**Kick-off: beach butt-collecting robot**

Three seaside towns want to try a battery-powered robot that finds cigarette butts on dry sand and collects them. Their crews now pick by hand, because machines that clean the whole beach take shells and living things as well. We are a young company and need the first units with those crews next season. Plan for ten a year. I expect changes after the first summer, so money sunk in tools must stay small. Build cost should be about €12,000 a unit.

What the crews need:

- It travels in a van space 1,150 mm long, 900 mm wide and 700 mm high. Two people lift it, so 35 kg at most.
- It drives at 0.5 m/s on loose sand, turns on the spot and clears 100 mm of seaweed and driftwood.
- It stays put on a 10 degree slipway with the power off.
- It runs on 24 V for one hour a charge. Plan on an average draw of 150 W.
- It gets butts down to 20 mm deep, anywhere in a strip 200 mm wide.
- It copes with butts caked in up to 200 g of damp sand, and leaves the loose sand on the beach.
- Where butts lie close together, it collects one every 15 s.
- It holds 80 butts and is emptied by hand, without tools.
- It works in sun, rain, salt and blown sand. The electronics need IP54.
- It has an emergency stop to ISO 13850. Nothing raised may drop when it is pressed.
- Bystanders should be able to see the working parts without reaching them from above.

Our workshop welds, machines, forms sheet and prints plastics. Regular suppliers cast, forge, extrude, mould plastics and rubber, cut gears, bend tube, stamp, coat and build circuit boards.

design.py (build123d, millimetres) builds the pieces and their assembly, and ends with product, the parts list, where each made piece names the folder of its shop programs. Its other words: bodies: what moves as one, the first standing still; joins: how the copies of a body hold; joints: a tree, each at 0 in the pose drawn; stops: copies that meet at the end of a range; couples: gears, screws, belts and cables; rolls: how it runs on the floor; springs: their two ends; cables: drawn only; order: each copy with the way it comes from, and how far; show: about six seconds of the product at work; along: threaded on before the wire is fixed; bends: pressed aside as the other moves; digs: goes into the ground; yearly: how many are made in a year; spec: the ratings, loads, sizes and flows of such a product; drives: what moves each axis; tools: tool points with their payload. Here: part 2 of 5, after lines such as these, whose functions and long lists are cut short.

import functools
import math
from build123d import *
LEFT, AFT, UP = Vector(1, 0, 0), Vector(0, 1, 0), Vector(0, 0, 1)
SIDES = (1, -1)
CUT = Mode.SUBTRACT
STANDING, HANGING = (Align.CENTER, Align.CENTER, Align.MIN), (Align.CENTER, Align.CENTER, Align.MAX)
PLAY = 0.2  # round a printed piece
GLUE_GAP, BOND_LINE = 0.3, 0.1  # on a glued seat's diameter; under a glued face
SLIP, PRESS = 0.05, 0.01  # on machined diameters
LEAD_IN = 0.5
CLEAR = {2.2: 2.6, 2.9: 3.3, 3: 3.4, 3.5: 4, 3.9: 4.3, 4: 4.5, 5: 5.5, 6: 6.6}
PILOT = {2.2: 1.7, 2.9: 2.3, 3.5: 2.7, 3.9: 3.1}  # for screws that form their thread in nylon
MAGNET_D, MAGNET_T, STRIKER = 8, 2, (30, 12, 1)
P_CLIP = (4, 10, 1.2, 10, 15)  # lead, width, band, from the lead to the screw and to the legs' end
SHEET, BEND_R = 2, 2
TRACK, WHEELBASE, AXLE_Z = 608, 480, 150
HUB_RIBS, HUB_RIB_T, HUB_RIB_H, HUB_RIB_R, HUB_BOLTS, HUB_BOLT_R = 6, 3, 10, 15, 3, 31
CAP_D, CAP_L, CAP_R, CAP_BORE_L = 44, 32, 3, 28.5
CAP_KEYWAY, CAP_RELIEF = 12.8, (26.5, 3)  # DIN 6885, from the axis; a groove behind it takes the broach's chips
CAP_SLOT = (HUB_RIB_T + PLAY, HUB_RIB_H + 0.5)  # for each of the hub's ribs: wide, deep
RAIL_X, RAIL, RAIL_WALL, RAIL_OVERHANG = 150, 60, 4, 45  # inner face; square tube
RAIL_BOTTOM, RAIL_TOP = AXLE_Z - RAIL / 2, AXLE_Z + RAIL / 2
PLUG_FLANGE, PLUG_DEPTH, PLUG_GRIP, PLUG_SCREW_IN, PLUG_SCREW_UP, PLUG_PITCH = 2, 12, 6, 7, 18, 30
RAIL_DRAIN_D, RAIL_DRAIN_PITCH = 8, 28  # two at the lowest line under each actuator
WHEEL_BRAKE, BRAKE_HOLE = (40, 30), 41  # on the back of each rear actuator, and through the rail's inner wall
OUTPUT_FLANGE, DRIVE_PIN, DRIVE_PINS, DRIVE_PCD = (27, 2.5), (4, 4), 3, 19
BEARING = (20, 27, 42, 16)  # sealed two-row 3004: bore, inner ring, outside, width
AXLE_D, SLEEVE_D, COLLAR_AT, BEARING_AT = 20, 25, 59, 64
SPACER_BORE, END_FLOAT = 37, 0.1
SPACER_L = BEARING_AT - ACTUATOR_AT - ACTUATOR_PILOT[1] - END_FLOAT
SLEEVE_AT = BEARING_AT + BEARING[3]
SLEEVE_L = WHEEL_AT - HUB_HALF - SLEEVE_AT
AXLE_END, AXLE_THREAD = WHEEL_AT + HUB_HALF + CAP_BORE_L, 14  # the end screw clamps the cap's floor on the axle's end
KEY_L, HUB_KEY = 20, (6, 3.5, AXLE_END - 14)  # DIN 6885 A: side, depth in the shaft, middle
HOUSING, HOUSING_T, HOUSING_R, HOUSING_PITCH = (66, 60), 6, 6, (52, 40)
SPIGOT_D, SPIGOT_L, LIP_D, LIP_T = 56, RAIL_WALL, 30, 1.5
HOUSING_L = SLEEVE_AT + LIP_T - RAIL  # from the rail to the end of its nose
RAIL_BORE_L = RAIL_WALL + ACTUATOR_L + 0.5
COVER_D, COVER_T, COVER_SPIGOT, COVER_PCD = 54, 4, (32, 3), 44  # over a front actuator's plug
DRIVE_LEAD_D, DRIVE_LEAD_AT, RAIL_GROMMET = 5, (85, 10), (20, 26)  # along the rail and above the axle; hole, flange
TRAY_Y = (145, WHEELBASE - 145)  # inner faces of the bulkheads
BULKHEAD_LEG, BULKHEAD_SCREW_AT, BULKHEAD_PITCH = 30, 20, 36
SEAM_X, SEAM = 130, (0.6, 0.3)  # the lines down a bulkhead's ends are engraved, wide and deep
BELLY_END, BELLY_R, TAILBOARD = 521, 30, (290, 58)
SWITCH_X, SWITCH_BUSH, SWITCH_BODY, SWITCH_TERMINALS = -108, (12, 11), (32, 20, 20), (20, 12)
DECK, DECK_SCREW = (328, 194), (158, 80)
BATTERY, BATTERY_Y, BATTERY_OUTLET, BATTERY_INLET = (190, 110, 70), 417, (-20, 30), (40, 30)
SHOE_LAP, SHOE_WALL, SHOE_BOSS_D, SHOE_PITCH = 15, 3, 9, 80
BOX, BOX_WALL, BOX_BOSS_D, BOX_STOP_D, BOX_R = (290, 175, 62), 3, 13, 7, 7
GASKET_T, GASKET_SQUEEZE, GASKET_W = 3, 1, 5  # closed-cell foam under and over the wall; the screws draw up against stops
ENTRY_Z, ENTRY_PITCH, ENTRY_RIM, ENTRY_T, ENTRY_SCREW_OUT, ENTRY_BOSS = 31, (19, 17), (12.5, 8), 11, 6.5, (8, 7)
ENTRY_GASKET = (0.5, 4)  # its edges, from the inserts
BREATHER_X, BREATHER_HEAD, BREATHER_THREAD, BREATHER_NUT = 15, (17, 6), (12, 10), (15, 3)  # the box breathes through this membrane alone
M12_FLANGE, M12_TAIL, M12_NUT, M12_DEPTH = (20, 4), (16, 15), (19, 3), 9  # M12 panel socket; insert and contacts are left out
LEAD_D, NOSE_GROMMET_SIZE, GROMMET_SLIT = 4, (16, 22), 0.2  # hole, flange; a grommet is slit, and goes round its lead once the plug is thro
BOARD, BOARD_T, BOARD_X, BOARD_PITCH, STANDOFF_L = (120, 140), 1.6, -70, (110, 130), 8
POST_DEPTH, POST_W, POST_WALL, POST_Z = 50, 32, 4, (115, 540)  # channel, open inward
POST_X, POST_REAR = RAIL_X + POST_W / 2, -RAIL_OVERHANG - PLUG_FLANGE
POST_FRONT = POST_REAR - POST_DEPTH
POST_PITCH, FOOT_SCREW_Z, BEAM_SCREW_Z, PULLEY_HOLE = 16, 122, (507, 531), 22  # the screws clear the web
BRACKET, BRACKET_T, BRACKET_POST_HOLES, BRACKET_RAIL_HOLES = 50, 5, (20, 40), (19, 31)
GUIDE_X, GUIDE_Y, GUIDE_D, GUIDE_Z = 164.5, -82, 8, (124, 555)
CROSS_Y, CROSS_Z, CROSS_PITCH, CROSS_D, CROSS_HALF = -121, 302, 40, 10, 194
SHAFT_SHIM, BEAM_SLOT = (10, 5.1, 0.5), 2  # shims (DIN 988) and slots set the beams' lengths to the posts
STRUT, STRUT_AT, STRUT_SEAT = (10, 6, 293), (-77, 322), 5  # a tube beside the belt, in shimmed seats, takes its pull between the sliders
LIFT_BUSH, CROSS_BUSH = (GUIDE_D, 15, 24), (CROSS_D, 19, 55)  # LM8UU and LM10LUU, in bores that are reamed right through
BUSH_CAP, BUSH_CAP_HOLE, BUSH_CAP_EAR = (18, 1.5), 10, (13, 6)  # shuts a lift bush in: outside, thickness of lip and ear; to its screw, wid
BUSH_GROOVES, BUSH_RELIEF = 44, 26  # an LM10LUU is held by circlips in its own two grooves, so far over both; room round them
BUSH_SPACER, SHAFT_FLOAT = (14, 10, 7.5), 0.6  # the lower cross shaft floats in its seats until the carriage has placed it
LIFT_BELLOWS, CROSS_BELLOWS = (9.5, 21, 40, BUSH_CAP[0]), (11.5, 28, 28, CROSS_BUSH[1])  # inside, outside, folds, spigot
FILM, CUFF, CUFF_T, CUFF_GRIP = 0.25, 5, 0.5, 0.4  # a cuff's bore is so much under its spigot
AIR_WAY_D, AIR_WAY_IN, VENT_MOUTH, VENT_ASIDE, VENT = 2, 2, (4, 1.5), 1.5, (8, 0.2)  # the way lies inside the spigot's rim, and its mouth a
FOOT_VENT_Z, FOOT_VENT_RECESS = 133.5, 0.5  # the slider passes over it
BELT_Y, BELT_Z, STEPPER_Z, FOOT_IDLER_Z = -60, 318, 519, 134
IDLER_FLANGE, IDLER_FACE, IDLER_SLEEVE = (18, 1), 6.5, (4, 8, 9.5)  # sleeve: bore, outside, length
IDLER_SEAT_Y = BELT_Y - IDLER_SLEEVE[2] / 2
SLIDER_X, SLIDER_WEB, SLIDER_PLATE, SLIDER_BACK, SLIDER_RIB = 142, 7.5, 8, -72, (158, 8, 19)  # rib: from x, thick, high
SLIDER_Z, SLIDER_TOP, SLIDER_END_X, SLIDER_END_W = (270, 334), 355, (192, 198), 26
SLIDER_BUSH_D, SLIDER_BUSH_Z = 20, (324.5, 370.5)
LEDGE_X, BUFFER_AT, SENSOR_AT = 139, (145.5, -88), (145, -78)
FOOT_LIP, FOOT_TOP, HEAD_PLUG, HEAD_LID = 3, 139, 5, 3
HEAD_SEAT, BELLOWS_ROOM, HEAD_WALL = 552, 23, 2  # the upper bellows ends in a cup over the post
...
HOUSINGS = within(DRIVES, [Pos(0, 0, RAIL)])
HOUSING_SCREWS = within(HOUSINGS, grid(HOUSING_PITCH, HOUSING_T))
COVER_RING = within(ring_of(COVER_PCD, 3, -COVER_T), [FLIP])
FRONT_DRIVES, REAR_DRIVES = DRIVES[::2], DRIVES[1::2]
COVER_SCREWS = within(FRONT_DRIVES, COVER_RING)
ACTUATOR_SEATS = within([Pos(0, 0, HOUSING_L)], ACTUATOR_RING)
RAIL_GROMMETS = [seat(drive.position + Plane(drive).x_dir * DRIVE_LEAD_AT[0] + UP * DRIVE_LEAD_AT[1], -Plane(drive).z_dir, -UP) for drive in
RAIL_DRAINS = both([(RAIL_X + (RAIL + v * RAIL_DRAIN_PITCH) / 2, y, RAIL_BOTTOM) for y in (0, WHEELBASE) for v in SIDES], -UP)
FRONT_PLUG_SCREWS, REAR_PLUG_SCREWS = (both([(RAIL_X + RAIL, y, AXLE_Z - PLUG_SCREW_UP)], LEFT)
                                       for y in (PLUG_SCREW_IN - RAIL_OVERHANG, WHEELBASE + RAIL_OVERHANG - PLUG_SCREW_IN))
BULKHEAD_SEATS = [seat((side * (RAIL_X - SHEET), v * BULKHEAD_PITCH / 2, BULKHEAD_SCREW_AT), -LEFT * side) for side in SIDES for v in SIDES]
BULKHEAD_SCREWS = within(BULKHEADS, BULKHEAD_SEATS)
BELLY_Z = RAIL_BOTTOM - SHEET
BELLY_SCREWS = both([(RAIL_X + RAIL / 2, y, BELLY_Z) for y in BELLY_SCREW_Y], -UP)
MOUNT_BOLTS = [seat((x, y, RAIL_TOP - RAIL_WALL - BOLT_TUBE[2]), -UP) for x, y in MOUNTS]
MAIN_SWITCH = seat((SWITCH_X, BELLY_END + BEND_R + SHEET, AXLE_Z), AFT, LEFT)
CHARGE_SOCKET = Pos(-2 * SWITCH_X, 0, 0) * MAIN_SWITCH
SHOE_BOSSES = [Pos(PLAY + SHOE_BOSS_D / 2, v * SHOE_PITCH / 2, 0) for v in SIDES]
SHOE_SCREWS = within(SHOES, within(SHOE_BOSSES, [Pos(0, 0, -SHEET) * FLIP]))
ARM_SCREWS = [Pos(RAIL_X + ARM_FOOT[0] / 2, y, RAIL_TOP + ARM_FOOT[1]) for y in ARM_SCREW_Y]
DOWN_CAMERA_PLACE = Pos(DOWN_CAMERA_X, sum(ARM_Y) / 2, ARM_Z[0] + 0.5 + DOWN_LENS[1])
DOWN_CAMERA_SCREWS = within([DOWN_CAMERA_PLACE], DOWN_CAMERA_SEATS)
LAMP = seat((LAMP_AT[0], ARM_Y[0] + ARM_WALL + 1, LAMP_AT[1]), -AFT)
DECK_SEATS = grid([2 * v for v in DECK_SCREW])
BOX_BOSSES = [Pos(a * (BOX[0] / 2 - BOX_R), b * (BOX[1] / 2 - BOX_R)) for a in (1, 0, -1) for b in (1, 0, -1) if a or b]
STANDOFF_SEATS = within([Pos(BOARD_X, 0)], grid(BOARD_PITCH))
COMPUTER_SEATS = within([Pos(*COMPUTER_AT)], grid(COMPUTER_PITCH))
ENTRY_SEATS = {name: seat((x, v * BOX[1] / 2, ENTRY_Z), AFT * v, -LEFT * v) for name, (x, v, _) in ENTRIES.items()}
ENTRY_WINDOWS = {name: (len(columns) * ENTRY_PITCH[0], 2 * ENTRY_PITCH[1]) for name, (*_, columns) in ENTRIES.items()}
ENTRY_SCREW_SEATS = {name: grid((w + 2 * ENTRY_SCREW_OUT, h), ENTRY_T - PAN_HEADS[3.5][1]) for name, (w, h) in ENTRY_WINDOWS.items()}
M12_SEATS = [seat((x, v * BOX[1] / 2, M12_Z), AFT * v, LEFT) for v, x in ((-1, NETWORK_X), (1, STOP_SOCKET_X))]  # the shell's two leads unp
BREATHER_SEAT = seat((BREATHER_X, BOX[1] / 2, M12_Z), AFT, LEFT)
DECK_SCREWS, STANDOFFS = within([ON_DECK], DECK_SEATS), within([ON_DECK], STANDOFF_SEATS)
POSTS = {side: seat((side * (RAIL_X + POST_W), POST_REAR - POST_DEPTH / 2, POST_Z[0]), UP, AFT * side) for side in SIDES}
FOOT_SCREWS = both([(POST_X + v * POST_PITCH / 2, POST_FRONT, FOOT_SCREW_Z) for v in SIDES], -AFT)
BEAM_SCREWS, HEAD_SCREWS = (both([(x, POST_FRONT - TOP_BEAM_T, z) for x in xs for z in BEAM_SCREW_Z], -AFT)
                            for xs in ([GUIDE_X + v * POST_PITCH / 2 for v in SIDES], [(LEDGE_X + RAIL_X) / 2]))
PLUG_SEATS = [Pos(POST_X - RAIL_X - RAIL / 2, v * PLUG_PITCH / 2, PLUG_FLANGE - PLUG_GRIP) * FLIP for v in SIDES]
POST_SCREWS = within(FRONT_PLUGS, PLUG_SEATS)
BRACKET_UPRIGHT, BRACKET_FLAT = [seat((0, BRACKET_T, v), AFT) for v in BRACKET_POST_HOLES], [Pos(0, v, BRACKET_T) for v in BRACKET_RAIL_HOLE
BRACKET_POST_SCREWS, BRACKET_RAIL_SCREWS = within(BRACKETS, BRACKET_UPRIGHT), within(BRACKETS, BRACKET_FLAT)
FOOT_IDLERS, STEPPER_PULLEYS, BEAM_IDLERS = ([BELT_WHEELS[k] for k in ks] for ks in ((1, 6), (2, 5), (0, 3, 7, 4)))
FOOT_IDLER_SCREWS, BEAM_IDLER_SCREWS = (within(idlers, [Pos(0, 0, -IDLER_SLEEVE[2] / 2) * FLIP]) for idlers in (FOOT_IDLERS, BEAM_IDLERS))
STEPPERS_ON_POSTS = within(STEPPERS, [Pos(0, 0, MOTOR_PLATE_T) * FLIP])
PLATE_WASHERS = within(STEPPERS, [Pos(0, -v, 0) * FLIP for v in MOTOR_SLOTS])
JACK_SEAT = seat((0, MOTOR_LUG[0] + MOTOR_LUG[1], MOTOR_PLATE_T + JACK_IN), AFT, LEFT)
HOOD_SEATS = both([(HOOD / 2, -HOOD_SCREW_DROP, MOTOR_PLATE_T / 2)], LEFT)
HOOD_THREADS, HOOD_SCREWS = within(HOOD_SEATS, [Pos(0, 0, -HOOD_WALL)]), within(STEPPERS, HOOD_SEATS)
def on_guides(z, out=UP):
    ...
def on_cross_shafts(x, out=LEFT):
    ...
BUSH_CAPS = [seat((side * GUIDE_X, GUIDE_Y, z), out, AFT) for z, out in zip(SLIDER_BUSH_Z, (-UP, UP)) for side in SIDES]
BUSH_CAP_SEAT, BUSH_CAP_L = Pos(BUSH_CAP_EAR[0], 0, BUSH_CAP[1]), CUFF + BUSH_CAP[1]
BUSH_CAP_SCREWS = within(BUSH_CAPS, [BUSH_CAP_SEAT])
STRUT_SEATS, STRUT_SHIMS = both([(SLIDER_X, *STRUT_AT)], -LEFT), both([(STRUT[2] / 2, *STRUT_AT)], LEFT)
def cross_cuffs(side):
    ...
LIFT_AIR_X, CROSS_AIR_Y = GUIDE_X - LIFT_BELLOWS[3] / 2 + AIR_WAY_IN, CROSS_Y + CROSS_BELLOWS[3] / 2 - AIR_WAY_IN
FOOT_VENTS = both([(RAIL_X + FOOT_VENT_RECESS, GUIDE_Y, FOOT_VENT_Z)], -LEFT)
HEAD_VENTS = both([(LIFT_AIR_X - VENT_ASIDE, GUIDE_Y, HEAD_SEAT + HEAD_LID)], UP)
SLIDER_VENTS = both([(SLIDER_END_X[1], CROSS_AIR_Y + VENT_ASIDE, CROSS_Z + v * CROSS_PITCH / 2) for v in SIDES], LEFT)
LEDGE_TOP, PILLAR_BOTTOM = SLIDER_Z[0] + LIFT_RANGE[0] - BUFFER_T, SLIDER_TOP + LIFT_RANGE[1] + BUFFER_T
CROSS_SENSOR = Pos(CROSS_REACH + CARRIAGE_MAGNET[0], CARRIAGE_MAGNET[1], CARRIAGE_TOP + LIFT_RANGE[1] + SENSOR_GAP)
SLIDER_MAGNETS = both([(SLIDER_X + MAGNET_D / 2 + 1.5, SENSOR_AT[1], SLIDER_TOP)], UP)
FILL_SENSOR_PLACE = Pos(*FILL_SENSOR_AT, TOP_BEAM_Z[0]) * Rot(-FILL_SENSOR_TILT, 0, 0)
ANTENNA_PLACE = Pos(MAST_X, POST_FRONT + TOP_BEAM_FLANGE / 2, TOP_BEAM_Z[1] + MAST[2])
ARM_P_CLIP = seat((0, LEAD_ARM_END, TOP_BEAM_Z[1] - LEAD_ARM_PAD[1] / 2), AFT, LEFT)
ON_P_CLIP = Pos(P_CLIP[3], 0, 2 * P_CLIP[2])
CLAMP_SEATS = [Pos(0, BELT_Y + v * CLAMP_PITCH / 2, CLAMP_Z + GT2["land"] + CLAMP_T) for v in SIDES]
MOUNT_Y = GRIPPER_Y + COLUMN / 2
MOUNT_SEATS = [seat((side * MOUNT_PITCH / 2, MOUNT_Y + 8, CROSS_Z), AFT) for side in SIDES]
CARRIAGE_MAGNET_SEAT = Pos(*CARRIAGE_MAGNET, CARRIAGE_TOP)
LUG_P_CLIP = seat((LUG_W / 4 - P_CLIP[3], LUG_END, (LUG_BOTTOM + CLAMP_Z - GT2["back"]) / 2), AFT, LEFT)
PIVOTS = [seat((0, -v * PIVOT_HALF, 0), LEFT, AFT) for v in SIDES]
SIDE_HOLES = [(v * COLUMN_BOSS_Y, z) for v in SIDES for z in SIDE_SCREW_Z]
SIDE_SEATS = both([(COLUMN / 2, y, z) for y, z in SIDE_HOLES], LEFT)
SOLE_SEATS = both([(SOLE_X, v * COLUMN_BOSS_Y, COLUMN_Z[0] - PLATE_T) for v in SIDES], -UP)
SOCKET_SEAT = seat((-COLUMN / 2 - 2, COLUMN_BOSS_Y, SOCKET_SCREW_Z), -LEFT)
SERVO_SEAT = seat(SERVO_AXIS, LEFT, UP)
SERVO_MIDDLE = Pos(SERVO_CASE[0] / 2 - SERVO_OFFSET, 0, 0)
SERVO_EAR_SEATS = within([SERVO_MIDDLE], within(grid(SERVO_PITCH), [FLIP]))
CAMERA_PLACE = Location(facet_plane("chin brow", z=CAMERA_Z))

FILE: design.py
CAMERA_SEATS = [Pos(side * CAMERA_PITCH / 2, 0, 0) for side in SIDES]
CAMERA_SCREWS = within([CAMERA_PLACE], within(CAMERA_SEATS, [Pos(0, 0, -SHELL_WALL) * FLIP]))
NOSE_GROMMET = CAMERA_PLACE * Pos(*CAMERA_GROMMET)
STOP_BUTTON = Location(facet_plane("rump tail", y=STOP_Y))
HATCH = Location(facet_plane("shoulder hip", y=HATCH_Y))
HATCH_MAGNET_SEATS = [Pos(side * (HATCH_SIZE[0] / 2 - SKIRT_T - STRIKER[1] / 2 - 1), 0, COAMING_H) * Rot(0, 0, 90) for side in SIDES]
HATCH_MAGNETS = within([HATCH], HATCH_MAGNET_SEATS)
FLOOR_TOP = SHELL_Z + SHELL_WALL
BIN_SEATS = [Pos(x, y, BIN_PAD_Z) * Rot(0, 0, turn) for x, y, turn in BIN_PADS]
BIN_MAGNETS = within(BIN_SEATS, [Pos(v * BIN_MAGNET_PITCH / 2, 0, 0) for v in SIDES])
STRIKERS = HATCH_MAGNETS + BIN_SEATS
CRADLE_SCREWS = [seat((x, y, SHELL_Z), -UP) for foot in CRADLE_FEET for x, y in foot]
INSERTS = [Pos(x, y, FLOOR_TOP) for x, y in MOUNTS]
SHELL_HOLES = [(within([CAMERA_PLACE], CAMERA_SEATS), CLEAR[4]), ([NOSE_GROMMET], NOSE_GROMMET_SIZE[0]), ([STOP_BUTTON], STOP_HOLE),
               ([seat((x, y, SHELL_Z), -UP) for x, y in MOUNTS], CLEAR[5]), (CRADLE_SCREWS, CLEAR[3.5])]


def inside_shell(names, at, way):
    """A clip's place on the inside of a facet, near a point."""
    points = facet(names)
    n = normal(points)
    return seat(onto(points, at, n) - n * (SHELL_WALL + BOND_LINE), -n, Vector(way) - n * n.dot(Vector(way)))


SHELL_CLIPS = [inside_shell("chin brow", (15, -275, 265), LEFT), inside_shell("brow chin jaw cheek", (135, -250, 262), LEFT),
               inside_shell("cheek jaw heel", (198, -219, 260), (1, 1, 0.4)), inside_shell("cheek arch1 ear", (260, -60, 400), AFT)]


# Made pieces: shell

def make_shell():
    cutters = [opening_cutter(*cut) for cut in openings()]
    with BuildPart() as shell:
        add(shell_body())
        add(shell_body(SHELL_WALL), mode=CUT)
        add(cutters, mode=CUT)
        for seats, d in SHELL_HOLES:
            holes(seats, d, SHELL_WALL + 2, -1)
    return shell.part


def window_outline(name):
    flat = Plane(pane_place(name))
    return [tuple(flat.to_local_coords(p))[:2] for p in window(name)[0]]


def make_pane(name):
    with BuildPart() as pane:
        with BuildSketch():
            Polygon(*window_outline(name), align=None)
            offset(amount=PANE_LAP)
        extrude(amount=PANE_T)
    return pane.part


def make_coaming():
    outside = [size - 2 * (SKIRT_T + SKIRT_PLAY) for size in HATCH_SIZE]
    with BuildPart() as coaming:
        with BuildSketch():
            RectangleRounded(*outside, FLOOR_R - SKIRT_T)
        extrude(amount=COAMING_H)
        chamfer(rim(coaming, -1), 1)  # leads the hatch on
        with BuildSketch(Plane.XY.offset(COAMING_FLANGE)):
            Rectangle(*[size - 2 * COAMING_T for size in outside])
            with Locations(*[(place.position.X, 0) for place in HATCH_MAGNET_SEATS]):
                Rectangle(STRIKER[1], COAMING_PAD, mode=CUT)
        extrude(amount=COAMING_H, mode=CUT)
        with BuildSketch():
            RectangleRounded(*[size - 2 * HATCH_LAP for size in HATCH_SIZE], FLOOR_R)
        extrude(amount=COAMING_H, mode=CUT)
        holes(HATCH_MAGNET_SEATS, MAGNET_D + GLUE_GAP, MAGNET_T)
    return coaming.part


def make_hatch():
    ribbed = [size - 2 * HATCH_LAP for size in HATCH_SIZE]
    with BuildPart() as hatch:
        with BuildSketch(Plane.XY.offset(COAMING_H - SKIRT)):
            RectangleRounded(*HATCH_SIZE, FLOOR_R)
        extrude(amount=SKIRT + HATCH_T)
        chamfer(rim(hatch, -1), 1.5)
        with BuildSketch(Plane.XY.offset(COAMING_H)):
            RectangleRounded(*[size - 2 * SKIRT_T for size in HATCH_SIZE], FLOOR_R - SKIRT_T)
        extrude(amount=-SKIRT, mode=CUT)
        with BuildSketch(Plane.XY.offset(COAMING_H)):
            with GridLocations(ribbed[0] / 4, 0, 3, 1):
                Rectangle(2, ribbed[1] - 4)
            Rectangle(ribbed[0] - 4, 2)
        extrude(amount=-HATCH_T)  # ribs
        with Locations(*HATCH_MAGNET_SEATS):
            Box(STRIKER[0] + 1, STRIKER[1] + 1, STRIKER[2], align=STANDING, mode=CUT)
    return hatch.part


def ledges(play, mode):
    """The cradle's two ledges reach over the bin's wall."""
    with Locations(*BIN_SEATS):
        Box(*[size + 2 * (CRADLE_WALL + play) for size in STRIKER[:2]], 2 * (BIN_SEAT_DEPTH + play), mode=mode)


def make_cradle():
    (_, front), *corner, (_, back) = BIN_OUTLINE
    bottom = FLOOR_TOP + CRADLE_WALL  # clear of the shell's rounded edge
    with BuildPart() as cradle:
        for room, mode in ((BIN_PLAY + CRADLE_WALL, Mode.ADD), (BIN_PLAY, CUT)):
            with BuildSketch(Plane.XY.offset(bottom)):
                Polygon((0, front), *corner, (0, back), align=None)
                offset(amount=room)
            extrude(amount=BIN_Z[1] - bottom, mode=mode)
        split(bisect_by=Plane.YZ.offset(CRADLE_X))
        split(bisect_by=Plane.XZ.offset(-back))
        with BuildSketch(Plane.XY.offset(FLOOR_TOP)):
            for a, b in CRADLE_FEET:
                SlotCenterPoint((Vector(a) + Vector(b)) / 2, b, CRADLE_FOOT[0])
        extrude(amount=CRADLE_FOOT[1])
        ledges(0, Mode.ADD)
        for place in BIN_SEATS:
            with BuildSketch(Plane(place).offset(STRIKER[2])):
                Rectangle(*[size + 2 * PLAY for size in STRIKER[:2]])
            extrude(amount=-STRIKER[2] - BIN_SEAT_DEPTH, taper=-12, mode=CUT)
        holes(CRADLE_SCREWS, PILOT[3.5], CRADLE_FOOT[1] - 2, SHELL_WALL)
    return cradle.part


def make_bin():
    (x0, y0), (x1, y1), (step, shelf) = BIN_OUTLINE[0], BIN_OUTLINE[3], BIN_STEP
    with BuildPart() as tub:
        for wall, mode in ((0, Mode.ADD), (BIN_WALL, CUT)):
            for z, end in ((BIN_Z[0], step), (shelf, x1)):
                with BuildSketch(Plane.XY.offset(z + wall)) as plan:
                    Polygon(*BIN_OUTLINE, align=None)
                    with Locations((end, y0)):
                        Rectangle(x1 - x0, y1 - y0, align=Align.MIN, mode=CUT)
                    fillet(plan.vertices(), FLOOR_R)
                    offset(amount=-wall)
                extrude(amount=BIN_Z[1] - z, mode=mode)
            with BuildSketch(Plane.XY.offset(SUMP_Z + wall)):
                with Locations(SUMP_AT):
                    Rectangle(*[size - 2 * wall for size in SUMP])
            extrude(amount=BIN_Z[0] - SUMP_Z, mode=mode)
        with BuildSketch(Plane.XY.offset(SUMP_Z)):  # the fingers hook over this bead
            with Locations(SUMP_AT):
                RectangleRounded(SUMP[0], SUMP[1] + 2 * SUMP_BEAD, SUMP_BEAD / 2)
        extrude(amount=BIN_WALL)
        ledges(BIN_PLAY, CUT)
        with Locations(*BIN_SEATS):
            Box(*STRIKER[:2], 2 * BIN_SEAT_DEPTH, align=HANGING)
        chamfer(tub.edges().filter_by_position(Axis.Z, BIN_PAD_Z, BIN_PAD_Z), 1)
        holes(BIN_MAGNETS, MAGNET_D + GLUE_GAP, MAGNET_T)
        with BuildSketch(Plane.XY.offset(SUMP_Z)):  # sand drains away
            for at, count in ((((x0 + step) / 2, y0 + 25), 6), (SUMP_AT, 3), (((step + x1) / 2, SUMP_AT[1] + 5), 6)):
                with Locations(at):
                    with GridLocations(DRAIN_PITCH, 0, count, 1):
                        SlotOverall(16, DRAIN_W, rotation=90)
        extrude(amount=shelf + BIN_WALL - SUMP_Z, mode=CUT)
    return tub.part


# Made pieces: chassis and wheel drives

def rail_threads(side):
    """The M4 holes of a rail: each seat, moved back by as much as it stands off the rail."""
    sets = [(HOUSING_SCREWS, HOUSING_T), (COVER_SCREWS, COVER_T), (BULKHEAD_SCREWS, SHEET),
            (BELLY_SCREWS, SHEET), (DECK_SCREWS, SHEET), (BRACKET_RAIL_SCREWS, BRACKET_T), (ARM_SCREWS, ARM_FOOT[1])]
    return [place * Pos(0, 0, -stand) for seats, stand in sets for place in on_side(seats, side)]


def make_rail(side):
    with BuildPart() as rail:
        with BuildSketch(Plane.XZ.offset(RAIL_OVERHANG)):
            with Locations((side * (RAIL_X + RAIL / 2), AXLE_Z)):
                Rectangle(RAIL, RAIL)
                Rectangle(RAIL - 2 * RAIL_WALL, RAIL - 2 * RAIL_WALL, mode=CUT)
        extrude(amount=-WHEELBASE - 2 * RAIL_OVERHANG)
        holes(on_side(HOUSINGS, side), SPIGOT_D, RAIL_BORE_L)
        boss(on_side(FRONT_DRIVES, side), COVER_SPIGOT[0], RAIL_WALL, CUT)
        boss(on_side(REAR_DRIVES, side), BRAKE_HOLE, RAIL_WALL, CUT)
        holes(on_side(RAIL_DRAINS, side), RAIL_DRAIN_D, RAIL_WALL)
        holes(on_side(RAIL_GROMMETS, side), RAIL_GROMMET[0], RAIL_WALL)
        holes(rail_threads(side), 4, RAIL_WALL)
        holes(on_side(FRONT_PLUG_SCREWS + REAR_PLUG_SCREWS, side), CLEAR[3.5], RAIL_WALL)
        holes(on_side(MOUNT_BOLTS, side), BOLT_TUBE_HOLE, RAIL / 2)
        holes(on_side(MOUNT_BOLTS, side), CLEAR[5], RAIL_WALL, BOLT_TUBE[2])
    return rail.part


def make_rail_plug(front=True):
    inside = RAIL - 2 * RAIL_WALL - 2 * PLAY
    with BuildPart() as plug:
        with Locations((0, 0, 0)):
            Box(inside, inside, PLUG_DEPTH, align=HANGING)
        chamfer(rim(plug, 0), 1)
        Box(RAIL, RAIL, PLUG_FLANGE, align=STANDING)
        block((-5, 12), (-22, 22), (-PLUG_DEPTH, -1), CUT)
        holes([seat((RAIL / 2, v * PLUG_SCREW_UP, -PLUG_SCREW_IN), LEFT) for v in SIDES], PILOT[3.5], 15)
        if front:
            holes(PLUG_SEATS, CLEAR[4], PLUG_DEPTH)
            boss(PLUG_SEATS, 8.5, PLUG_DEPTH, CUT)
    return plug.part


def make_bearing_housing():
    """One bore takes the actuator's pilot and, as a sliding fit, the bearing."""
    with BuildPart() as housing:
        boss([Pos(0, 0, -SPIGOT_L)], SPIGOT_D - SLIP, SPIGOT_L + HOUSING_L)
        chamfer(rim(housing, 0) + rim(housing, -1), LEAD_IN)
        with BuildSketch():
            RectangleRounded(*HOUSING, HOUSING_R)
        extrude(amount=HOUSING_T)
        bore([Pos(0, 0, -SPIGOT_L) * FLIP], BEARING[2] + 2 * PRESS, SPIGOT_L + HOUSING_L - LIP_T)
        boss([Pos()], LIP_D, HOUSING_L, CUT)
        holes(grid(HOUSING_PITCH, HOUSING_T), CLEAR[4], HOUSING_T)
        holes(ACTUATOR_SEATS, CLEAR[3], SPIGOT_L + HOUSING_L)
    return housing.part


def make_bearing_spacer():
    with BuildPart() as spacer:
        with BuildSketch():
            Circle((BEARING[2] - 2 * SLIP) / 2)
            Circle(SPACER_BORE / 2, mode=CUT)
        extrude(amount=SPACER_L)
    return spacer.part


def make_bearing_cover():
    with BuildPart() as cover:
        Cylinder(COVER_D / 2, COVER_T, align=HANGING)
        boss([Pos()], COVER_SPIGOT[0] - 2 * SLIP, COVER_SPIGOT[1])
        chamfer(rim(cover, 0) + rim(cover, -1), LEAD_IN)
        holes(COVER_RING, CLEAR[4], COVER_T)
    return cover.part


AXLE_STEPS = [(OUTPUT_FLANGE[0], BEARING_AT), (AXLE_D + PRESS, SLEEVE_AT), (AXLE_D - SLIP, AXLE_END)]  # diameter, and where it ends
PIN_HOLES = ring_of(DRIVE_PCD, DRIVE_PINS, COLLAR_AT)


def make_axle():
    """The actuator's pins have play in the collar, so they pass torque and no wheel load."""
    side, depth, middle = HUB_KEY
    with BuildPart() as axle:
        for (d, end), (_, start) in zip(AXLE_STEPS, [(0, COLLAR_AT)] + AXLE_STEPS):
            boss([Pos(0, 0, start)], d, end - start)
        chamfer(rim(axle, -1), LEAD_IN)
        holes(within(PIN_HOLES, [FLIP]), DRIVE_PIN[0] + 2 * SLIP, DRIVE_PIN[1])
        with BuildSketch(Plane(seat((AXLE_D / 2 - depth, 0, middle), LEFT, UP))):
            SlotOverall(KEY_L, side)
        extrude(amount=side, mode=CUT)
        holes([Pos(0, 0, AXLE_END)], 6, AXLE_THREAD)
        holes([Pos(0, 0, AXLE_END)], 5, AXLE_THREAD + 3)
    return axle.part


def make_sleeve():
    with BuildPart() as sleeve:
        Cylinder(SLEEVE_D / 2, SLEEVE_L, align=STANDING)
        chamfer(rim(sleeve, -1), LEAD_IN)
        boss([Pos()], AXLE_D, SLEEVE_L, CUT)
    return sleeve.part


def make_hub_cap():
    """Takes the key's torque in metal, and hands it on to all of the hub's ribs."""
    side, (relief_d, relief_l) = HUB_KEY[0], CAP_RELIEF
    with BuildPart() as cap:
        Cylinder(CAP_D / 2, CAP_L, align=STANDING)
        fillet(rim(cap, -1), CAP_R)
        bore([FLIP], AXLE_D, CAP_BORE_L)
        holes([Pos(0, 0, CAP_BORE_L)], relief_d, relief_l)
        block((0, CAP_KEYWAY), (-side / 2, side / 2), (0, CAP_BORE_L), CUT)
        holes([Pos(0, 0, CAP_L)], CLEAR[6], CAP_L)
        with BuildSketch():
            with PolarLocations(CAP_D / 2, HUB_RIBS, 180 / HUB_RIBS):
                SlotCenterToCenter(CAP_D - 2 * HUB_RIB_R, CAP_SLOT[0])
        extrude(amount=CAP_SLOT[1], mode=CUT)
    return cap.part


def make_tube(outside, inside, length):
    """Bolt tubes, bush spacers and the strut."""
    with BuildPart() as tube:
        with BuildSketch():
            Circle(outside / 2)
            Circle(inside / 2, mode=CUT)
        extrude(amount=length)
    return tube.part


def bent_up(y, height):
    """The section of a flange that rises from a sheet on z = 0; the bend starts at y."""
    with BuildSketch(Plane.YZ) as flange:
        with Locations((y, SHEET + BEND_R)):
            Circle(SHEET + BEND_R)
            Circle(BEND_R, mode=CUT)
            Rectangle(9, 9, align=(Align.MIN, Align.MAX), mode=Mode.INTERSECT)
        with Locations((y + BEND_R, SHEET + BEND_R)):
            Rectangle(SHEET, height - SHEET - BEND_R, align=Align.MIN)
    return flange.sketch

def make_belly_plate():
    side, front = RAIL_X + RAIL, TRAY_Y[0] - SHEET
    half = [(RAIL_X, front), (RAIL_X, -RAIL_OVERHANG), (side, -RAIL_OVERHANG), (side, BELLY_END)]
    with BuildPart() as plate:
        with BuildSketch() as plan:
            Polygon(*half, *[(-x, y) for x, y in half[::-1]], align=None)
            corners = plan.vertices().group_by(Axis.Y)
            fillet(corners[0] + corners[2], 3)
            fillet(plan.vertices().filter_by_position(Axis.Y, front - 1, front + 1), BELLY_R)  # the frame twists here
        extrude(amount=SHEET)
        extrude(bent_up(BELLY_END, TAILBOARD[1]), amount=TAILBOARD[0] / 2, both=True)
        for seats, d in ((BELLY_SCREWS, CLEAR[4]), (MOUNT_BOLTS, BOLT_TUBE[0] + 1), (SHOE_SCREWS, CLEAR[3.5]),
                         (within(RAIL_DRAINS, [Pos(0, 0, SHEET)]), RAIL_DRAIN_D + 2),
                         ([MAIN_SWITCH], SWITCH_BUSH[0] + 2 * PLAY), ([CHARGE_SOCKET], M12_TAIL[0] + 2 * PLAY)):
            holes(within([Pos(0, 0, -BELLY_Z)], seats), d, 3 * SHEET)
    return plate.part


def make_bulkhead():
    half = RAIL_X - SHEET - BEND_R
    legs = [Rot(0, 0, turn) * bent_up(half, BULKHEAD_LEG + SHEET) for turn in (90, -90)]
    with BuildPart() as bulkhead:
        Box(2 * half, RAIL, SHEET, align=STANDING)
        extrude(Compound(legs).faces(), amount=RAIL / 2, dir=AFT, both=True)
        holes(BULKHEAD_SEATS, CLEAR[4], SHEET)
        with Locations(*[(side * SEAM_X, 0, SHEET) for side in SIDES]):
            Box(SEAM[0], RAIL, SEAM[1], align=HANGING, mode=CUT)
    return bulkhead.part


def make_deck():
    with BuildPart() as deck:
        with BuildSketch():
            RectangleRounded(*DECK, 5)
        extrude(amount=-SHEET)
        for seats, d in ((DECK_SEATS + COMPUTER_SEATS + BOX_BOSSES, CLEAR[4]), (STANDOFF_SEATS, CLEAR[3])):
            holes(seats, d, SHEET)
    return deck.part


def make_battery_shoe():
    width, height = BATTERY[1] / 2 + PLAY, BATTERY[2]
    with BuildPart() as shoe:
        block((-SHOE_LAP, PLAY + SHOE_WALL), (-width - SHOE_WALL, width + SHOE_WALL), (0, height + SHOE_WALL))
        fillet(shoe.edges().filter_by(Axis.X).group_by(Axis.Z)[-1], SHOE_WALL)
        boss(SHOE_BOSSES, SHOE_BOSS_D + 1, 20)
        block((-SHOE_LAP, PLAY), (-width, width), (0, height), CUT)
        with BuildSketch(Plane.YZ):
            with Locations((0, height / 2)):
                RectangleRounded(SHOE_PITCH - 20, height - 30, 8)
        extrude(amount=2 * SHOE_WALL, mode=CUT)
        boss(SHOE_BOSSES, PILOT[3.5], 14, CUT)
    return shoe.part


def make_camera_arm():
    (tip, end), (y0, y1), (z0, z1) = ARM_X, ARM_Y, ARM_Z
    with BuildPart() as arm:
        block(ARM_X, ARM_Y, ARM_Z)
        fillet(arm.edges().filter_by(Axis.Z).group_by(Axis.X)[0], 2)
        block((end, RAIL_X + ARM_FOOT[0]), ARM_Y, (RAIL_TOP, RAIL_TOP + ARM_FOOT[1]))
        block((tip + ARM_WALL, end - 3 * ARM_WALL), (y0 + ARM_WALL, y1 - ARM_WALL), (z0 + ARM_WALL, z1), CUT)
        posts = within(DOWN_CAMERA_SCREWS, [Pos(0, 0, -DOWN_CAMERA[1])])
        boss(within(posts, [FLIP]), 6, DOWN_LENS[1])
        holes(posts, PILOT[2.2], 8)
        holes([DOWN_CAMERA_PLACE], DOWN_LENS[0] + 2 * PLAY, z1 - z0)
        with BuildSketch(Plane.XZ.offset(-y0)):
            with Locations((LAMP_AT[0] + ARM_SLOT_PITCH * (ARM_SLOTS + 2) / 2, LAMP_AT[1] + 2)):
                with GridLocations(ARM_SLOT_PITCH, 0, ARM_SLOTS, 1):
                    SlotOverall(8, 2.5, rotation=90)
        extrude(amount=-ARM_WALL, mode=CUT)
        boss([LAMP], 5 + GLUE_GAP, ARM_WALL + 1, CUT)
        boss([Pos(x, (y0 + y1) / 2, z0) for x in ARM_DRAINS], ARM_DRAIN_D, ARM_WALL, CUT)
        holes(ARM_SCREWS, CLEAR[4], ARM_FOOT[1])
    return arm.part


# Made pieces: electronics box

def box_plan(wall):
    """The wall and its screw bosses, seen from above."""
    with BuildSketch() as plan:
        RectangleRounded(*BOX[:2], BOX_R)
        offset(amount=-wall, mode=CUT)
        with Locations(*BOX_BOSSES):
            Circle(BOX_BOSS_D / 2)
    return plan.sketch


def make_box_wall():
    with BuildPart() as wall:
        extrude(Pos(0, 0, GASKET_T - GASKET_SQUEEZE) * box_plan(BOX_WALL), amount=BOX[2] - 2 * (GASKET_T - GASKET_SQUEEZE))
        boss(BOX_BOSSES, BOX_STOP_D, BOX[2])
        for name, place in ENTRY_SEATS.items():
            screws = [place * Pos(screw.position.X, screw.position.Y) for screw in ENTRY_SCREW_SEATS[name]]
            boss(within(screws, [FLIP]), ENTRY_BOSS[0], BOX_WALL + ENTRY_BOSS[1])
            holes(screws, PILOT[3.5], BOX_WALL + ENTRY_BOSS[1] - 1)
            with BuildSketch(Plane(place)):
                RectangleRounded(*[size + 2 * ENTRY_GASKET[0] for size in ENTRY_WINDOWS[name]], ENTRY_GASKET[0])
            extrude(amount=-BOX_WALL, mode=CUT)
        holes(M12_SEATS, M12_TAIL[0] + 2 * PLAY, BOX_WALL)
        holes([BREATHER_SEAT], BREATHER_THREAD[0] + 2 * PLAY, BOX_WALL)
        boss(BOX_BOSSES, PILOT[3.5], 14, CUT)
        holes(within([Pos(0, 0, BOX[2])], BOX_BOSSES), PILOT[3.5], 14)
    return wall.part


def make_box_gasket():
    with BuildPart() as gasket:
        extrude(box_plan(GASKET_W), amount=GASKET_T)
        boss(BOX_BOSSES, BOX_STOP_D, GASKET_T, CUT)
    return gasket.part


def make_box_lid():
    with BuildPart() as lid:
        with BuildSketch():
            RectangleRounded(*BOX[:2], BOX_R)
        extrude(amount=SHEET)
        boss(BOX_BOSSES, CLEAR[4], SHEET, CUT)
    return lid.part


def make_controller_board():
    with BuildPart() as board:
        with BuildSketch():
            RectangleRounded(*BOARD, 2)
        extrude(amount=BOARD_T)
        boss(grid(BOARD_PITCH), 3.2, BOARD_T, CUT)
    return board.part


# Made pieces: gantry

def post_holes(side):
    """A post's seats, each with its diameter and whether it is tapped."""
    sets = [(FOOT_SCREWS, 0, CLEAR[3.5], False), (STEPPERS_ON_POSTS, 0, PULLEY_HOLE, False), (BEAM_SCREWS, TOP_BEAM_T, 4, True),
            (POST_SCREWS, PLUG_GRIP, 4, True), (BRACKET_POST_SCREWS, BRACKET_T, 4, True), (PLATE_WASHERS, MOTOR_PLATE_T, 4, True)]
    return [(POSTS[side].inverse() * place * Pos(0, 0, -stand), d, tapped) for seats, stand, d, tapped in sets for place in on_side(seats, side)]


def make_post(side):
    with BuildPart() as post:
        with BuildSketch():
            Rectangle(POST_DEPTH, POST_W, align=(Align.CENTER, Align.MIN))
            with Locations((0, POST_WALL)):
                Rectangle(POST_DEPTH - 2 * POST_WALL, POST_W, align=(Align.CENTER, Align.MIN), mode=CUT)
        extrude(amount=POST_Z[1] - POST_Z[0])
        for place, d, _ in post_holes(side):
            holes([place], d, POST_WALL)
    return post.part


def make_bracket():
    with BuildPart() as bracket:
        with BuildSketch(Plane.YZ):
            Rectangle(BRACKET, BRACKET_T, align=Align.MIN)
            Rectangle(BRACKET_T, BRACKET, align=Align.MIN)
        extrude(amount=POST_W / 2, both=True)
        holes(BRACKET_UPRIGHT + BRACKET_FLAT, CLEAR[4], BRACKET_T)
    return bracket.part


IN_POST_X, IN_POST_Y = (RAIL_X, RAIL_X + POST_W - POST_WALL - PLAY), (POST_FRONT + POST_WALL + PLAY, POST_REAR - POST_WALL - PLAY)


def make_left_foot():
    with BuildPart() as foot:
        block((RAIL_X, RAIL_X + POST_W), (POST_FRONT, POST_REAR), (POST_Z[0] - FOOT_LIP, POST_Z[0]))
        block(IN_POST_X, IN_POST_Y, (POST_Z[0], FOOT_IDLER_Z - IDLER_FLANGE[0] / 2 - 2))
        block(IN_POST_X, (IN_POST_Y[0], IDLER_SEAT_Y - 1), (POST_Z[0], FOOT_TOP))
        block((LEDGE_X, RAIL_X), (IN_POST_Y[0], SLIDER_BACK), (POST_Z[0] - FOOT_LIP, LEDGE_TOP))  # carries the buffer
        boss([seat((GUIDE_X, IDLER_SEAT_Y, FOOT_IDLER_Z), -AFT)], IDLER_SLEEVE[1] - 0.5, 2)
        holes(on_side(FOOT_IDLER_SCREWS), PILOT[3.9], 11, IDLER_SLEEVE[2])
        boss(on_side(on_guides(FOOT_TOP)), LIFT_BELLOWS[3], CUFF)
        chamfer(rim(foot, -1), LEAD_IN)
        bore(on_side(on_guides(FOOT_TOP + CUFF)), GUIDE_D + GLUE_GAP, FOOT_TOP + CUFF - GUIDE_Z[0])
        holes(on_side(FOOT_SCREWS), PILOT[3.5], 15)
        boss([Pos(LIFT_AIR_X, GUIDE_Y, FOOT_VENT_Z)], AIR_WAY_D, FOOT_TOP + CUFF - FOOT_VENT_Z, CUT)
        holes(on_side(FOOT_VENTS), VENT_MOUTH[0], LIFT_AIR_X - RAIL_X - FOOT_VENT_RECESS)
        boss(on_side(FOOT_VENTS), VENT[0] + 2 * PLAY, FOOT_VENT_RECESS, CUT)
    return foot.part


def make_left_head():
    top, lid = POST_Z[1], POST_Z[1] + HEAD_LID
    spigot = on_side(on_guides(HEAD_SEAT - CUFF, -UP))
    with BuildPart() as head:
        block((LEDGE_X, RAIL_X + POST_W), (POST_FRONT, POST_REAR - 3 * JACK_IN), (top, lid))  # leaves the post's end to the jack screw
        block(IN_POST_X, IN_POST_Y, (top - HEAD_PLUG, top))
        block((RAIL_X + POST_W + PLAY, RAIL_X + POST_W + HEAD_LID), (POST_FRONT, SLIDER_BACK), (top - HEAD_PLUG, lid))  # hooks over the post's web
        block((RAIL_X, RAIL_X + POST_W + HEAD_LID), (POST_FRONT, SLIDER_BACK), (top, lid))
        block((LEDGE_X, RAIL_X - PLAY), (POST_FRONT, SLIDER_BACK), (PILLAR_BOTTOM, lid))  # carries buffer and home switch
        boss(on_side(on_guides(lid)), BELLOWS_ROOM + 2 * HEAD_WALL, HEAD_SEAT + HEAD_LID - lid)
        block((RAIL_X, RAIL_X + POST_W), (GUIDE_Y + HEAD_WALL, POST_REAR), (lid, HEAD_SEAT), CUT)  # the cup is open aft, where the tie is drawn
        holes(on_side(on_guides(HEAD_SEAT)), BELLOWS_ROOM, HEAD_SEAT - top + HEAD_PLUG)
        boss(within(spigot, [FLIP]), LIFT_BELLOWS[3], CUFF)
        bore(spigot, GUIDE_D + PLAY, CUFF + HEAD_LID)  # the shaft's end is free
        boss([Pos(LIFT_AIR_X, GUIDE_Y, HEAD_SEAT - CUFF)], AIR_WAY_D, CUFF + HEAD_LID, CUT)
        holes(on_side(HEAD_VENTS), *VENT_MOUTH)
        boss([Pos(*SENSOR_AT, PILLAR_BOTTOM)], SENSOR_D + GLUE_GAP, SENSOR_L, CUT)
        holes(on_side(HEAD_SCREWS), PILOT[3.5], 18)
    return head.part


def make_top_beam():
    (z0, z1), half = TOP_BEAM_Z, RAIL_X + POST_W
    sensor = CROSS_SENSOR.position
    with BuildPart() as beam:
        block((-half, half), (POST_FRONT - TOP_BEAM_T, POST_FRONT), TOP_BEAM_Z)
        fillet(beam.edges().filter_by(Axis.Y), 2)
        block((1 - LEDGE_X, LEDGE_X - 1), (POST_FRONT, POST_FRONT + TOP_BEAM_FLANGE), (z1 - TOP_BEAM_T, z1))
        with Locations(ANTENNA_PLACE):
            Box(*MAST, align=HANGING)
        with BuildSketch(Plane.XY.offset(z0)):
            SlotCenterPoint((sensor.X, sensor.Y + 4), (sensor.X, sensor.Y), SENSOR_D + 5)
        extrude(amount=SENSOR_LUG)
        with BuildSketch(Plane.XY.offset(z0)):
            with Locations((FILL_SENSOR_AT[0], POST_FRONT - TOP_BEAM_T)):
                Rectangle(FILL_SENSOR[0] + 6, POST_FRONT - TOP_BEAM_T - FILL_SENSOR_AT[1], align=(Align.CENTER, Align.MAX))
            with Locations(FILL_SENSOR_AT):
                Circle(FILL_SENSOR[0] / 2 + 3)
        extrude(amount=SENSOR_LUG)
        holes([FILL_SENSOR_PLACE * Pos(0, 0, 1.5 * SENSOR_LUG)], FILL_SENSOR[0] + GLUE_GAP, 2 * SENSOR_LUG)
        block(LEAD_ARM, (POST_FRONT, LEAD_ARM_END), (z1 - TOP_BEAM_T, z1))
        block(LEAD_ARM, (LEAD_ARM_END - LEAD_ARM_PAD[0], LEAD_ARM_END), (z1 - LEAD_ARM_PAD[1], z1))
        block((P_CLIP[3] - 2, P_CLIP[3] + 2), (POST_FRONT, LEAD_ARM_END), (z1 - LEAD_ARM_PAD[1], z1))  # its rib
        holes([ARM_P_CLIP * ON_P_CLIP], PILOT[3.9], 15)
        boss([CROSS_SENSOR], SENSOR_D + GLUE_GAP, SENSOR_L, CUT)
        with BuildSketch(Plane.XZ.offset(-POST_FRONT)):
            for seats, d in ((BEAM_SCREWS, CLEAR[4]), (HEAD_SCREWS, CLEAR[3.5])):
                with Locations(*[(place.position.X, place.position.Z) for place in seats]):
                    SlotCenterToCenter(BEAM_SLOT, d)
        extrude(amount=TOP_BEAM_T, mode=CUT)
    return beam.part


def motor_plate_outline():
    """The square under the motor, and the tab that is clamped to the post."""
    (tab_w, tab_end), top, half = MOTOR_TAB, MOTOR_LUG[0] + MOTOR_LUG[1], MOTOR_PLATE / 2
    side = [(tab_w / 2, -tab_end), (tab_w / 2, -half), (half, -half), (half, top)]
    with BuildSketch() as plan:
        Polygon(*side, *[(-x, y) for x, y in side[::-1]], align=None)
        fillet(plan.vertices().filter_by_position(Axis.X, -tab_w / 2, tab_w / 2), MOTOR_PLATE_R + 1)
    return plan.sketch


def make_motor_plate():
    start, thickness, length = MOTOR_LUG
    with BuildPart() as plate:
        extrude(motor_plate_outline(), amount=MOTOR_PLATE_T)
        block((-MOTOR_PLATE / 2, MOTOR_PLATE / 2), (start, start + thickness), (0, MOTOR_PLATE_T + length))
        bore([FLIP], STEPPER_BOSS[0] + 2 * SLIP, MOTOR_PLATE_T)  # NEMA 23
        boss(grid((STEPPER_PITCH, STEPPER_PITCH)), 4, MOTOR_PLATE_T, CUT)
        with BuildSketch():
            with Locations(*[(0, -v) for v in MOTOR_SLOTS]):
                SlotCenterToCenter(TENSION_TRAVEL, CLEAR[4], rotation=90)
        extrude(amount=MOTOR_PLATE_T, mode=CUT)
        holes([JACK_SEAT], 4, thickness)
        holes(HOOD_THREADS, 3, HOOD_THREAD)
        holes(HOOD_THREADS, 2.5, HOOD_THREAD + 1.5)
    return plate.part


def make_stepper_hood():
    with BuildPart() as hood:
        with BuildSketch():
            RectangleRounded(HOOD, HOOD, HOOD_WALL + 1)
            RectangleRounded(MOTOR_PLATE, MOTOR_PLATE, 1, mode=CUT)
        extrude(amount=-HOOD_DEPTH)
        with BuildSketch(Plane.YZ):
            with Locations((0, -HOOD_DEPTH / 2)):
                with GridLocations(9, 0, 5, 1):
                    SlotOverall(HOOD_DEPTH - 12, 4, rotation=90)  # vents
        extrude(amount=HOOD, both=True, mode=CUT)
        for side in SIDES:
            with BuildSketch(Plane.YZ.offset(side * HOOD / 2)):
                with Locations((-HOOD_SCREW_DROP, 0)):
                    RectangleRounded(HOOD_EAR[0], 2 * HOOD_EAR[1], 4)
                    Rectangle(HOOD_EAR[0], HOOD_EAR[1], align=(Align.CENTER, Align.MAX), mode=CUT)
            extrude(amount=-side * HOOD_WALL)
        holes(HOOD_SEATS, CLEAR[3], HOOD_WALL)
    return hood.part


def make_left_slider():
    plate_y, (reach, ear) = (POST_FRONT - 1 - SLIDER_PLATE, POST_FRONT - 1), BUSH_CAP_EAR
    (z0, z1), (x0, x1) = SLIDER_BUSH_Z, SLIDER_END_X
    with BuildPart() as slider:
        block((SLIDER_X, IDLER_X + 4), (SLIDER_BACK - 4, IDLER_SEAT_Y - 1), (BELT_Z - IDLER_RISE - 6, BELT_Z + IDLER_RISE + 6))
        holes(on_side(on_guides(z0)), BELLOWS_ROOM, z0 - SLIDER_Z[0])
        with BuildSketch(Plane.XY.offset(z0)):
            with Locations((GUIDE_X, GUIDE_Y)):
                Circle(SLIDER_BUSH_D / 2)
                SlotCenterPoint((0, reach / 2), (0, reach), ear)  # takes the caps' screws
        extrude(amount=z1 - z0)
        block((SLIDER_X, GUIDE_X), (GUIDE_Y - SLIDER_BUSH_D / 2 + 2, SLIDER_BACK - 1), (z0, SLIDER_TOP))
        block((SLIDER_X, SLIDER_X + SLIDER_WEB), (plate_y[0], SLIDER_BACK), (SLIDER_Z[0], SLIDER_TOP))  # reaches round the post's flange
        block((SLIDER_X, x1), plate_y, SLIDER_Z)
        block((SLIDER_RIB[0], x0), (plate_y[0] - SLIDER_RIB[2], plate_y[0]), (CROSS_Z - SLIDER_RIB[1] / 2, CROSS_Z + SLIDER_RIB[1] / 2))
        with BuildSketch(Plane.YZ.offset(x0)):
            with Locations((CROSS_Y, CROSS_Z)):
                SlotCenterToCenter(CROSS_PITCH, SLIDER_END_W, rotation=90)
                Rectangle(plate_y[0] - CROSS_Y, SLIDER_Z[1] - SLIDER_Z[0], align=(Align.MIN, Align.CENTER))
        extrude(amount=x1 - x0)
        boss(cross_cuffs(1), CROSS_BELLOWS[3], CUFF)
        boss(within(on_side(BEAM_IDLERS), [Pos(0, 0, IDLER_SLEEVE[2] / 2)]), IDLER_SLEEVE[1] - 0.5, 2)
        holes(on_side(BEAM_IDLER_SCREWS), PILOT[3.9], 10.5, IDLER_SLEEVE[2])
        bore(on_side(BUSH_CAPS), LIFT_BUSH[1], z1 - z0)
        holes(on_side(BUSH_CAP_SCREWS), PILOT[2.2], 11)
        (upper, lower), seat_depth = on_cross_shafts(x0 - CUFF, -LEFT), CROSS_HALF + SHAFT_SHIM[2] - x0 + CUFF
        bore([upper], CROSS_D + PLAY, seat_depth)
        holes([upper], CLEAR[5], x1 - x0 + CUFF)
        for d, depth in ((CROSS_D + PLAY, seat_depth), (CLEAR[5], x1 - x0 + CUFF)):
            with BuildSketch(Plane(seat(lower.position, LEFT, UP))):
                SlotCenterToCenter(SHAFT_FLOAT, d)
            extrude(amount=depth, mode=CUT)
        holes(on_side(SLIDER_MAGNETS), MAGNET_D + GLUE_GAP, MAGNET_T)
        bore(on_side(STRUT_SEATS), STRUT[0] + PLAY, STRUT_SEAT)
        holes([Pos(0, -VENT_ASIDE, 0) * vent for vent in on_side(SLIDER_VENTS)], AIR_WAY_D, x1 - x0 + CUFF)
        holes(on_side(SLIDER_VENTS), *VENT_MOUTH)
    return slider.part


def make_bush_cap():
    """Fits over the end of a lift bush, and is the spigot for a bellows' cuff."""
    (outside, thickness), (reach, ear) = BUSH_CAP, BUSH_CAP_EAR
    with BuildPart() as cap:
        Cylinder(outside / 2, BUSH_CAP_L, align=STANDING)
        chamfer(rim(cap, -1), LEAD_IN)
        with BuildSketch():
            SlotCenterPoint((reach / 2, 0), (reach, 0), ear)
        extrude(amount=thickness)
        boss([Pos()], LIFT_BUSH[1] + PLAY, BUSH_CAP_L - thickness, CUT)
        boss([Pos()], BUSH_CAP_HOLE, BUSH_CAP_L, CUT)
        holes([BUSH_CAP_SEAT], CLEAR[2.2], thickness)
    return cap.part


def make_carriage():
    half = CARRIAGE_L / 2
    with BuildPart() as carriage:
        with BuildSketch(Plane.YZ):
            with Locations((CROSS_Y, CROSS_Z)):
                RectangleRounded(CARRIAGE_T, CROSS_PITCH + CARRIAGE_T, 2)
        extrude(amount=half, both=True)
        block((-COLUMN / 2, COLUMN / 2), (MOUNT_Y, CROSS_Y), (CROSS_Z - CROSS_PITCH / 2, CROSS_Z + CROSS_PITCH / 2))
        boss([seat((0, MOUNT_Y, CROSS_Z), -AFT)], MOUNT_PILOT[0] - PLAY, MOUNT_PILOT[1] - 0.5)
        chamfer(carriage.faces().sort_by(Axis.Y)[0].edges(), LEAD_IN)
        block((-LUG_W / 2, LUG_W / 2), (CROSS_Y, LUG_END), (LUG_BOTTOM, CLAMP_Z - GT2["back"]))  # the belt's ends lie on it
        for side in SIDES:
            boss(on_cross_shafts(side * half, LEFT * side), BUSH_RELIEF, COLUMN / 2 - half, CUT)
            bore(on_cross_shafts(side * half, LEFT * side), CROSS_BUSH[1], half)
        holes(MOUNT_SEATS, CLEAR[3.9], 8)
        boss(MOUNT_SEATS, 8.5, 2 * CARRIAGE_T, CUT)
        holes(CLAMP_SEATS, PILOT[2.9], 14)
        holes([LUG_P_CLIP * ON_P_CLIP], PILOT[3.9], 15)
        holes([CARRIAGE_MAGNET_SEAT], MAGNET_D + GLUE_GAP, MAGNET_T)
    return carriage.part


# Made pieces: gripper

COLUMN_BORES = [(within(PIVOTS, [Pos(0, 0, WALL_X[1])]), JOURNALS[0]), ([SERVO_SEAT * Pos(0, 0, WALL_X[1] - SERVO_X)], SERVO_COLLAR[0])]

def make_column():
    (z0, z1), inside = COLUMN_Z, COLUMN / 2 - COLUMN_WALL
    mount = Pos(0, -GRIPPER_Y, -PIVOT_Z)
    with BuildPart() as column:
        with BuildSketch(Plane.YZ):
            with Locations((0, z0)):
                Rectangle(COLUMN, z1 - z0, align=(Align.CENTER, Align.MIN))
                Rectangle(2 * inside, z1 - z0 - COLUMN_WALL, align=(Align.CENTER, Align.MIN), mode=CUT)
            with Locations(*SIDE_HOLES, (COLUMN_BOSS_Y, SOCKET_SCREW_Z)):
                Circle(COLUMN_BOSS_D / 2)
            with Locations((COLUMN / 2, CROSS_Z - PIVOT_Z)):
                Rectangle(*MOUNT_PAD, align=(Align.MAX, Align.CENTER))
        extrude(amount=COLUMN_HALF, both=True)
        block(WALL_X, (-inside, inside), COLUMN_Z)  # it also leads a knock on the jaws into the mount
        block([-x for x in WALL_X], (-inside, inside), (z0, FAR_WALL_TOP))
        for z, way in zip(CHAMBER_Z, (-1, 1)):
            block((WALL_X[1], COLUMN_HALF), (-inside, inside), (z, z + way * CHAMBER_WALL))
        with BuildSketch(Plane(SERVO_SEAT * SERVO_MIDDLE).offset(SERVO_EARS[1])):  # the servo's ears lie on this web, and its lead stays outside
            with Locations((0, Plane(SERVO_SEAT).to_local_coords(Vector()).Y)):
                Rectangle(SERVO_EARS[0] + 1, 2 * inside)
            Rectangle(*[size + 2 * SERVO_ROOM for size in SERVO_CASE], mode=CUT)
        extrude(amount=WALL_X[0] - SERVO_X - SERVO_EARS[1])
        for side in SIDES:
            for v in SIDES:  # for the sole screws
                block((side * WALL_X[1], side * COLUMN_HALF), (v * (COLUMN_BOSS_Y - COLUMN_BOSS_D / 2), v * inside), (z0, z0 + COLUMN_BOSS_D))
        for seats, d in COLUMN_BORES + [(within(PIVOTS, [Pos(0, 0, -WALL_X[0])]), JOURNALS[1] + PLAY)]:
            bore(seats, d, WALL_X[1] - WALL_X[0])
        holes(within([SERVO_SEAT], SERVO_EAR_SEATS), PILOT[2.9], 10.5)
        holes(SIDE_SEATS + SOLE_SEATS, PILOT[2.2], 8)
        holes([SOCKET_SEAT], PILOT[2.2], 11)
        holes(within([mount], MOUNT_SEATS), PILOT[3.9], 20)
        bore([mount * seat((0, MOUNT_Y, CROSS_Z), AFT)], *MOUNT_PILOT)
    return column.part


def make_side_plate(socket=False):
    with BuildPart() as plate:
        with BuildSketch():
            with Locations((0, sum(COLUMN_Z) / 2)):
                RectangleRounded(COLUMN, COLUMN_Z[1] - COLUMN_Z[0], 1)
            with Locations(*SIDE_HOLES, *[(COLUMN_BOSS_Y, SOCKET_SCREW_Z)] * socket):
                Circle(CLEAR[2.2] / 2, mode=CUT)
            if socket:
                with Locations(SOCKET_AT):
                    Circle((SOCKET_NIPPLE + PLAY) / 2, mode=CUT)
        extrude(amount=PLATE_T)
    return plate.part


def make_sole_plate():
    width, y0, y1 = SOLE_SLOT
    with BuildPart() as plate:
        with BuildSketch():
            RectangleRounded(COLUMN, COLUMN, 1)
            with GridLocations(0, y0 + y1, 1, 2):
                RectangleRounded(width, y1 - y0, 0.5, mode=CUT)
            with GridLocations(2 * SOLE_X, 2 * COLUMN_BOSS_Y, 2, 2):
                Circle(CLEAR[2.2] / 2, mode=CUT)
        extrude(amount=-PLATE_T)
    return plate.part


def gear_face(teeth):
    """Involute teeth of 20 degrees, the first on the x axis."""
    pitch = MODULE * teeth / 2
    root, base, tip = pitch - 1.25 * MODULE, pitch * math.cos(math.radians(20)), pitch + MODULE
    involute = lambda r: math.tan(math.acos(base / r)) - math.acos(base / r)
    half = lambda r: (math.pi * MODULE - BACKLASH) / 4 / pitch + involute(pitch) - involute(max(r, base))
    edges, ends = [], []
    for k in range(teeth):
        middle = k * math.tau / teeth
        a, b = ([Vector(math.cos(middle + v * half(r)), math.sin(middle + v * half(r))) * r for r in (root, base, pitch, tip)] for v in (-1, 1))
        edges += [Edge.make_line(a[0], a[1]), Edge.make_three_point_arc(*a[1:]), Edge.make_line(a[3], b[3]), Edge.make_three_point_arc(*b[1:]), Edge.make_line(b[1], b[0])]
        ends += [a[0], b[0]]
    ends = ends[1:] + ends[:1]
    return Face(Wire(edges + [Edge.make_line(a, b) for a, b in zip(ends[::2], ends[1::2])]))


SQUARE_HALF = WALL_X[0] - PLAY


def make_jaw_gear():
    with BuildPart() as gear:
        extrude(Pos(0, 0, GEAR_X[0]) * gear_face(JAW_TEETH), amount=JAW_GEAR_T, dir=UP)
        boss([Pos(0, 0, SQUARE_HALF)], JOURNALS[0] - SLIP, GEAR_X[0] - SQUARE_HALF)
        Box(JAW_SQUARE, JAW_SQUARE, 2 * SQUARE_HALF, rotation=(0, 0, -MESH_TURN))
        boss([Pos(0, 0, -GEAR_X[0])], JOURNALS[1] - SLIP, GEAR_X[0] - SQUARE_HALF)
        chamfer(rim(gear, 0), 0.3)
    return gear.part
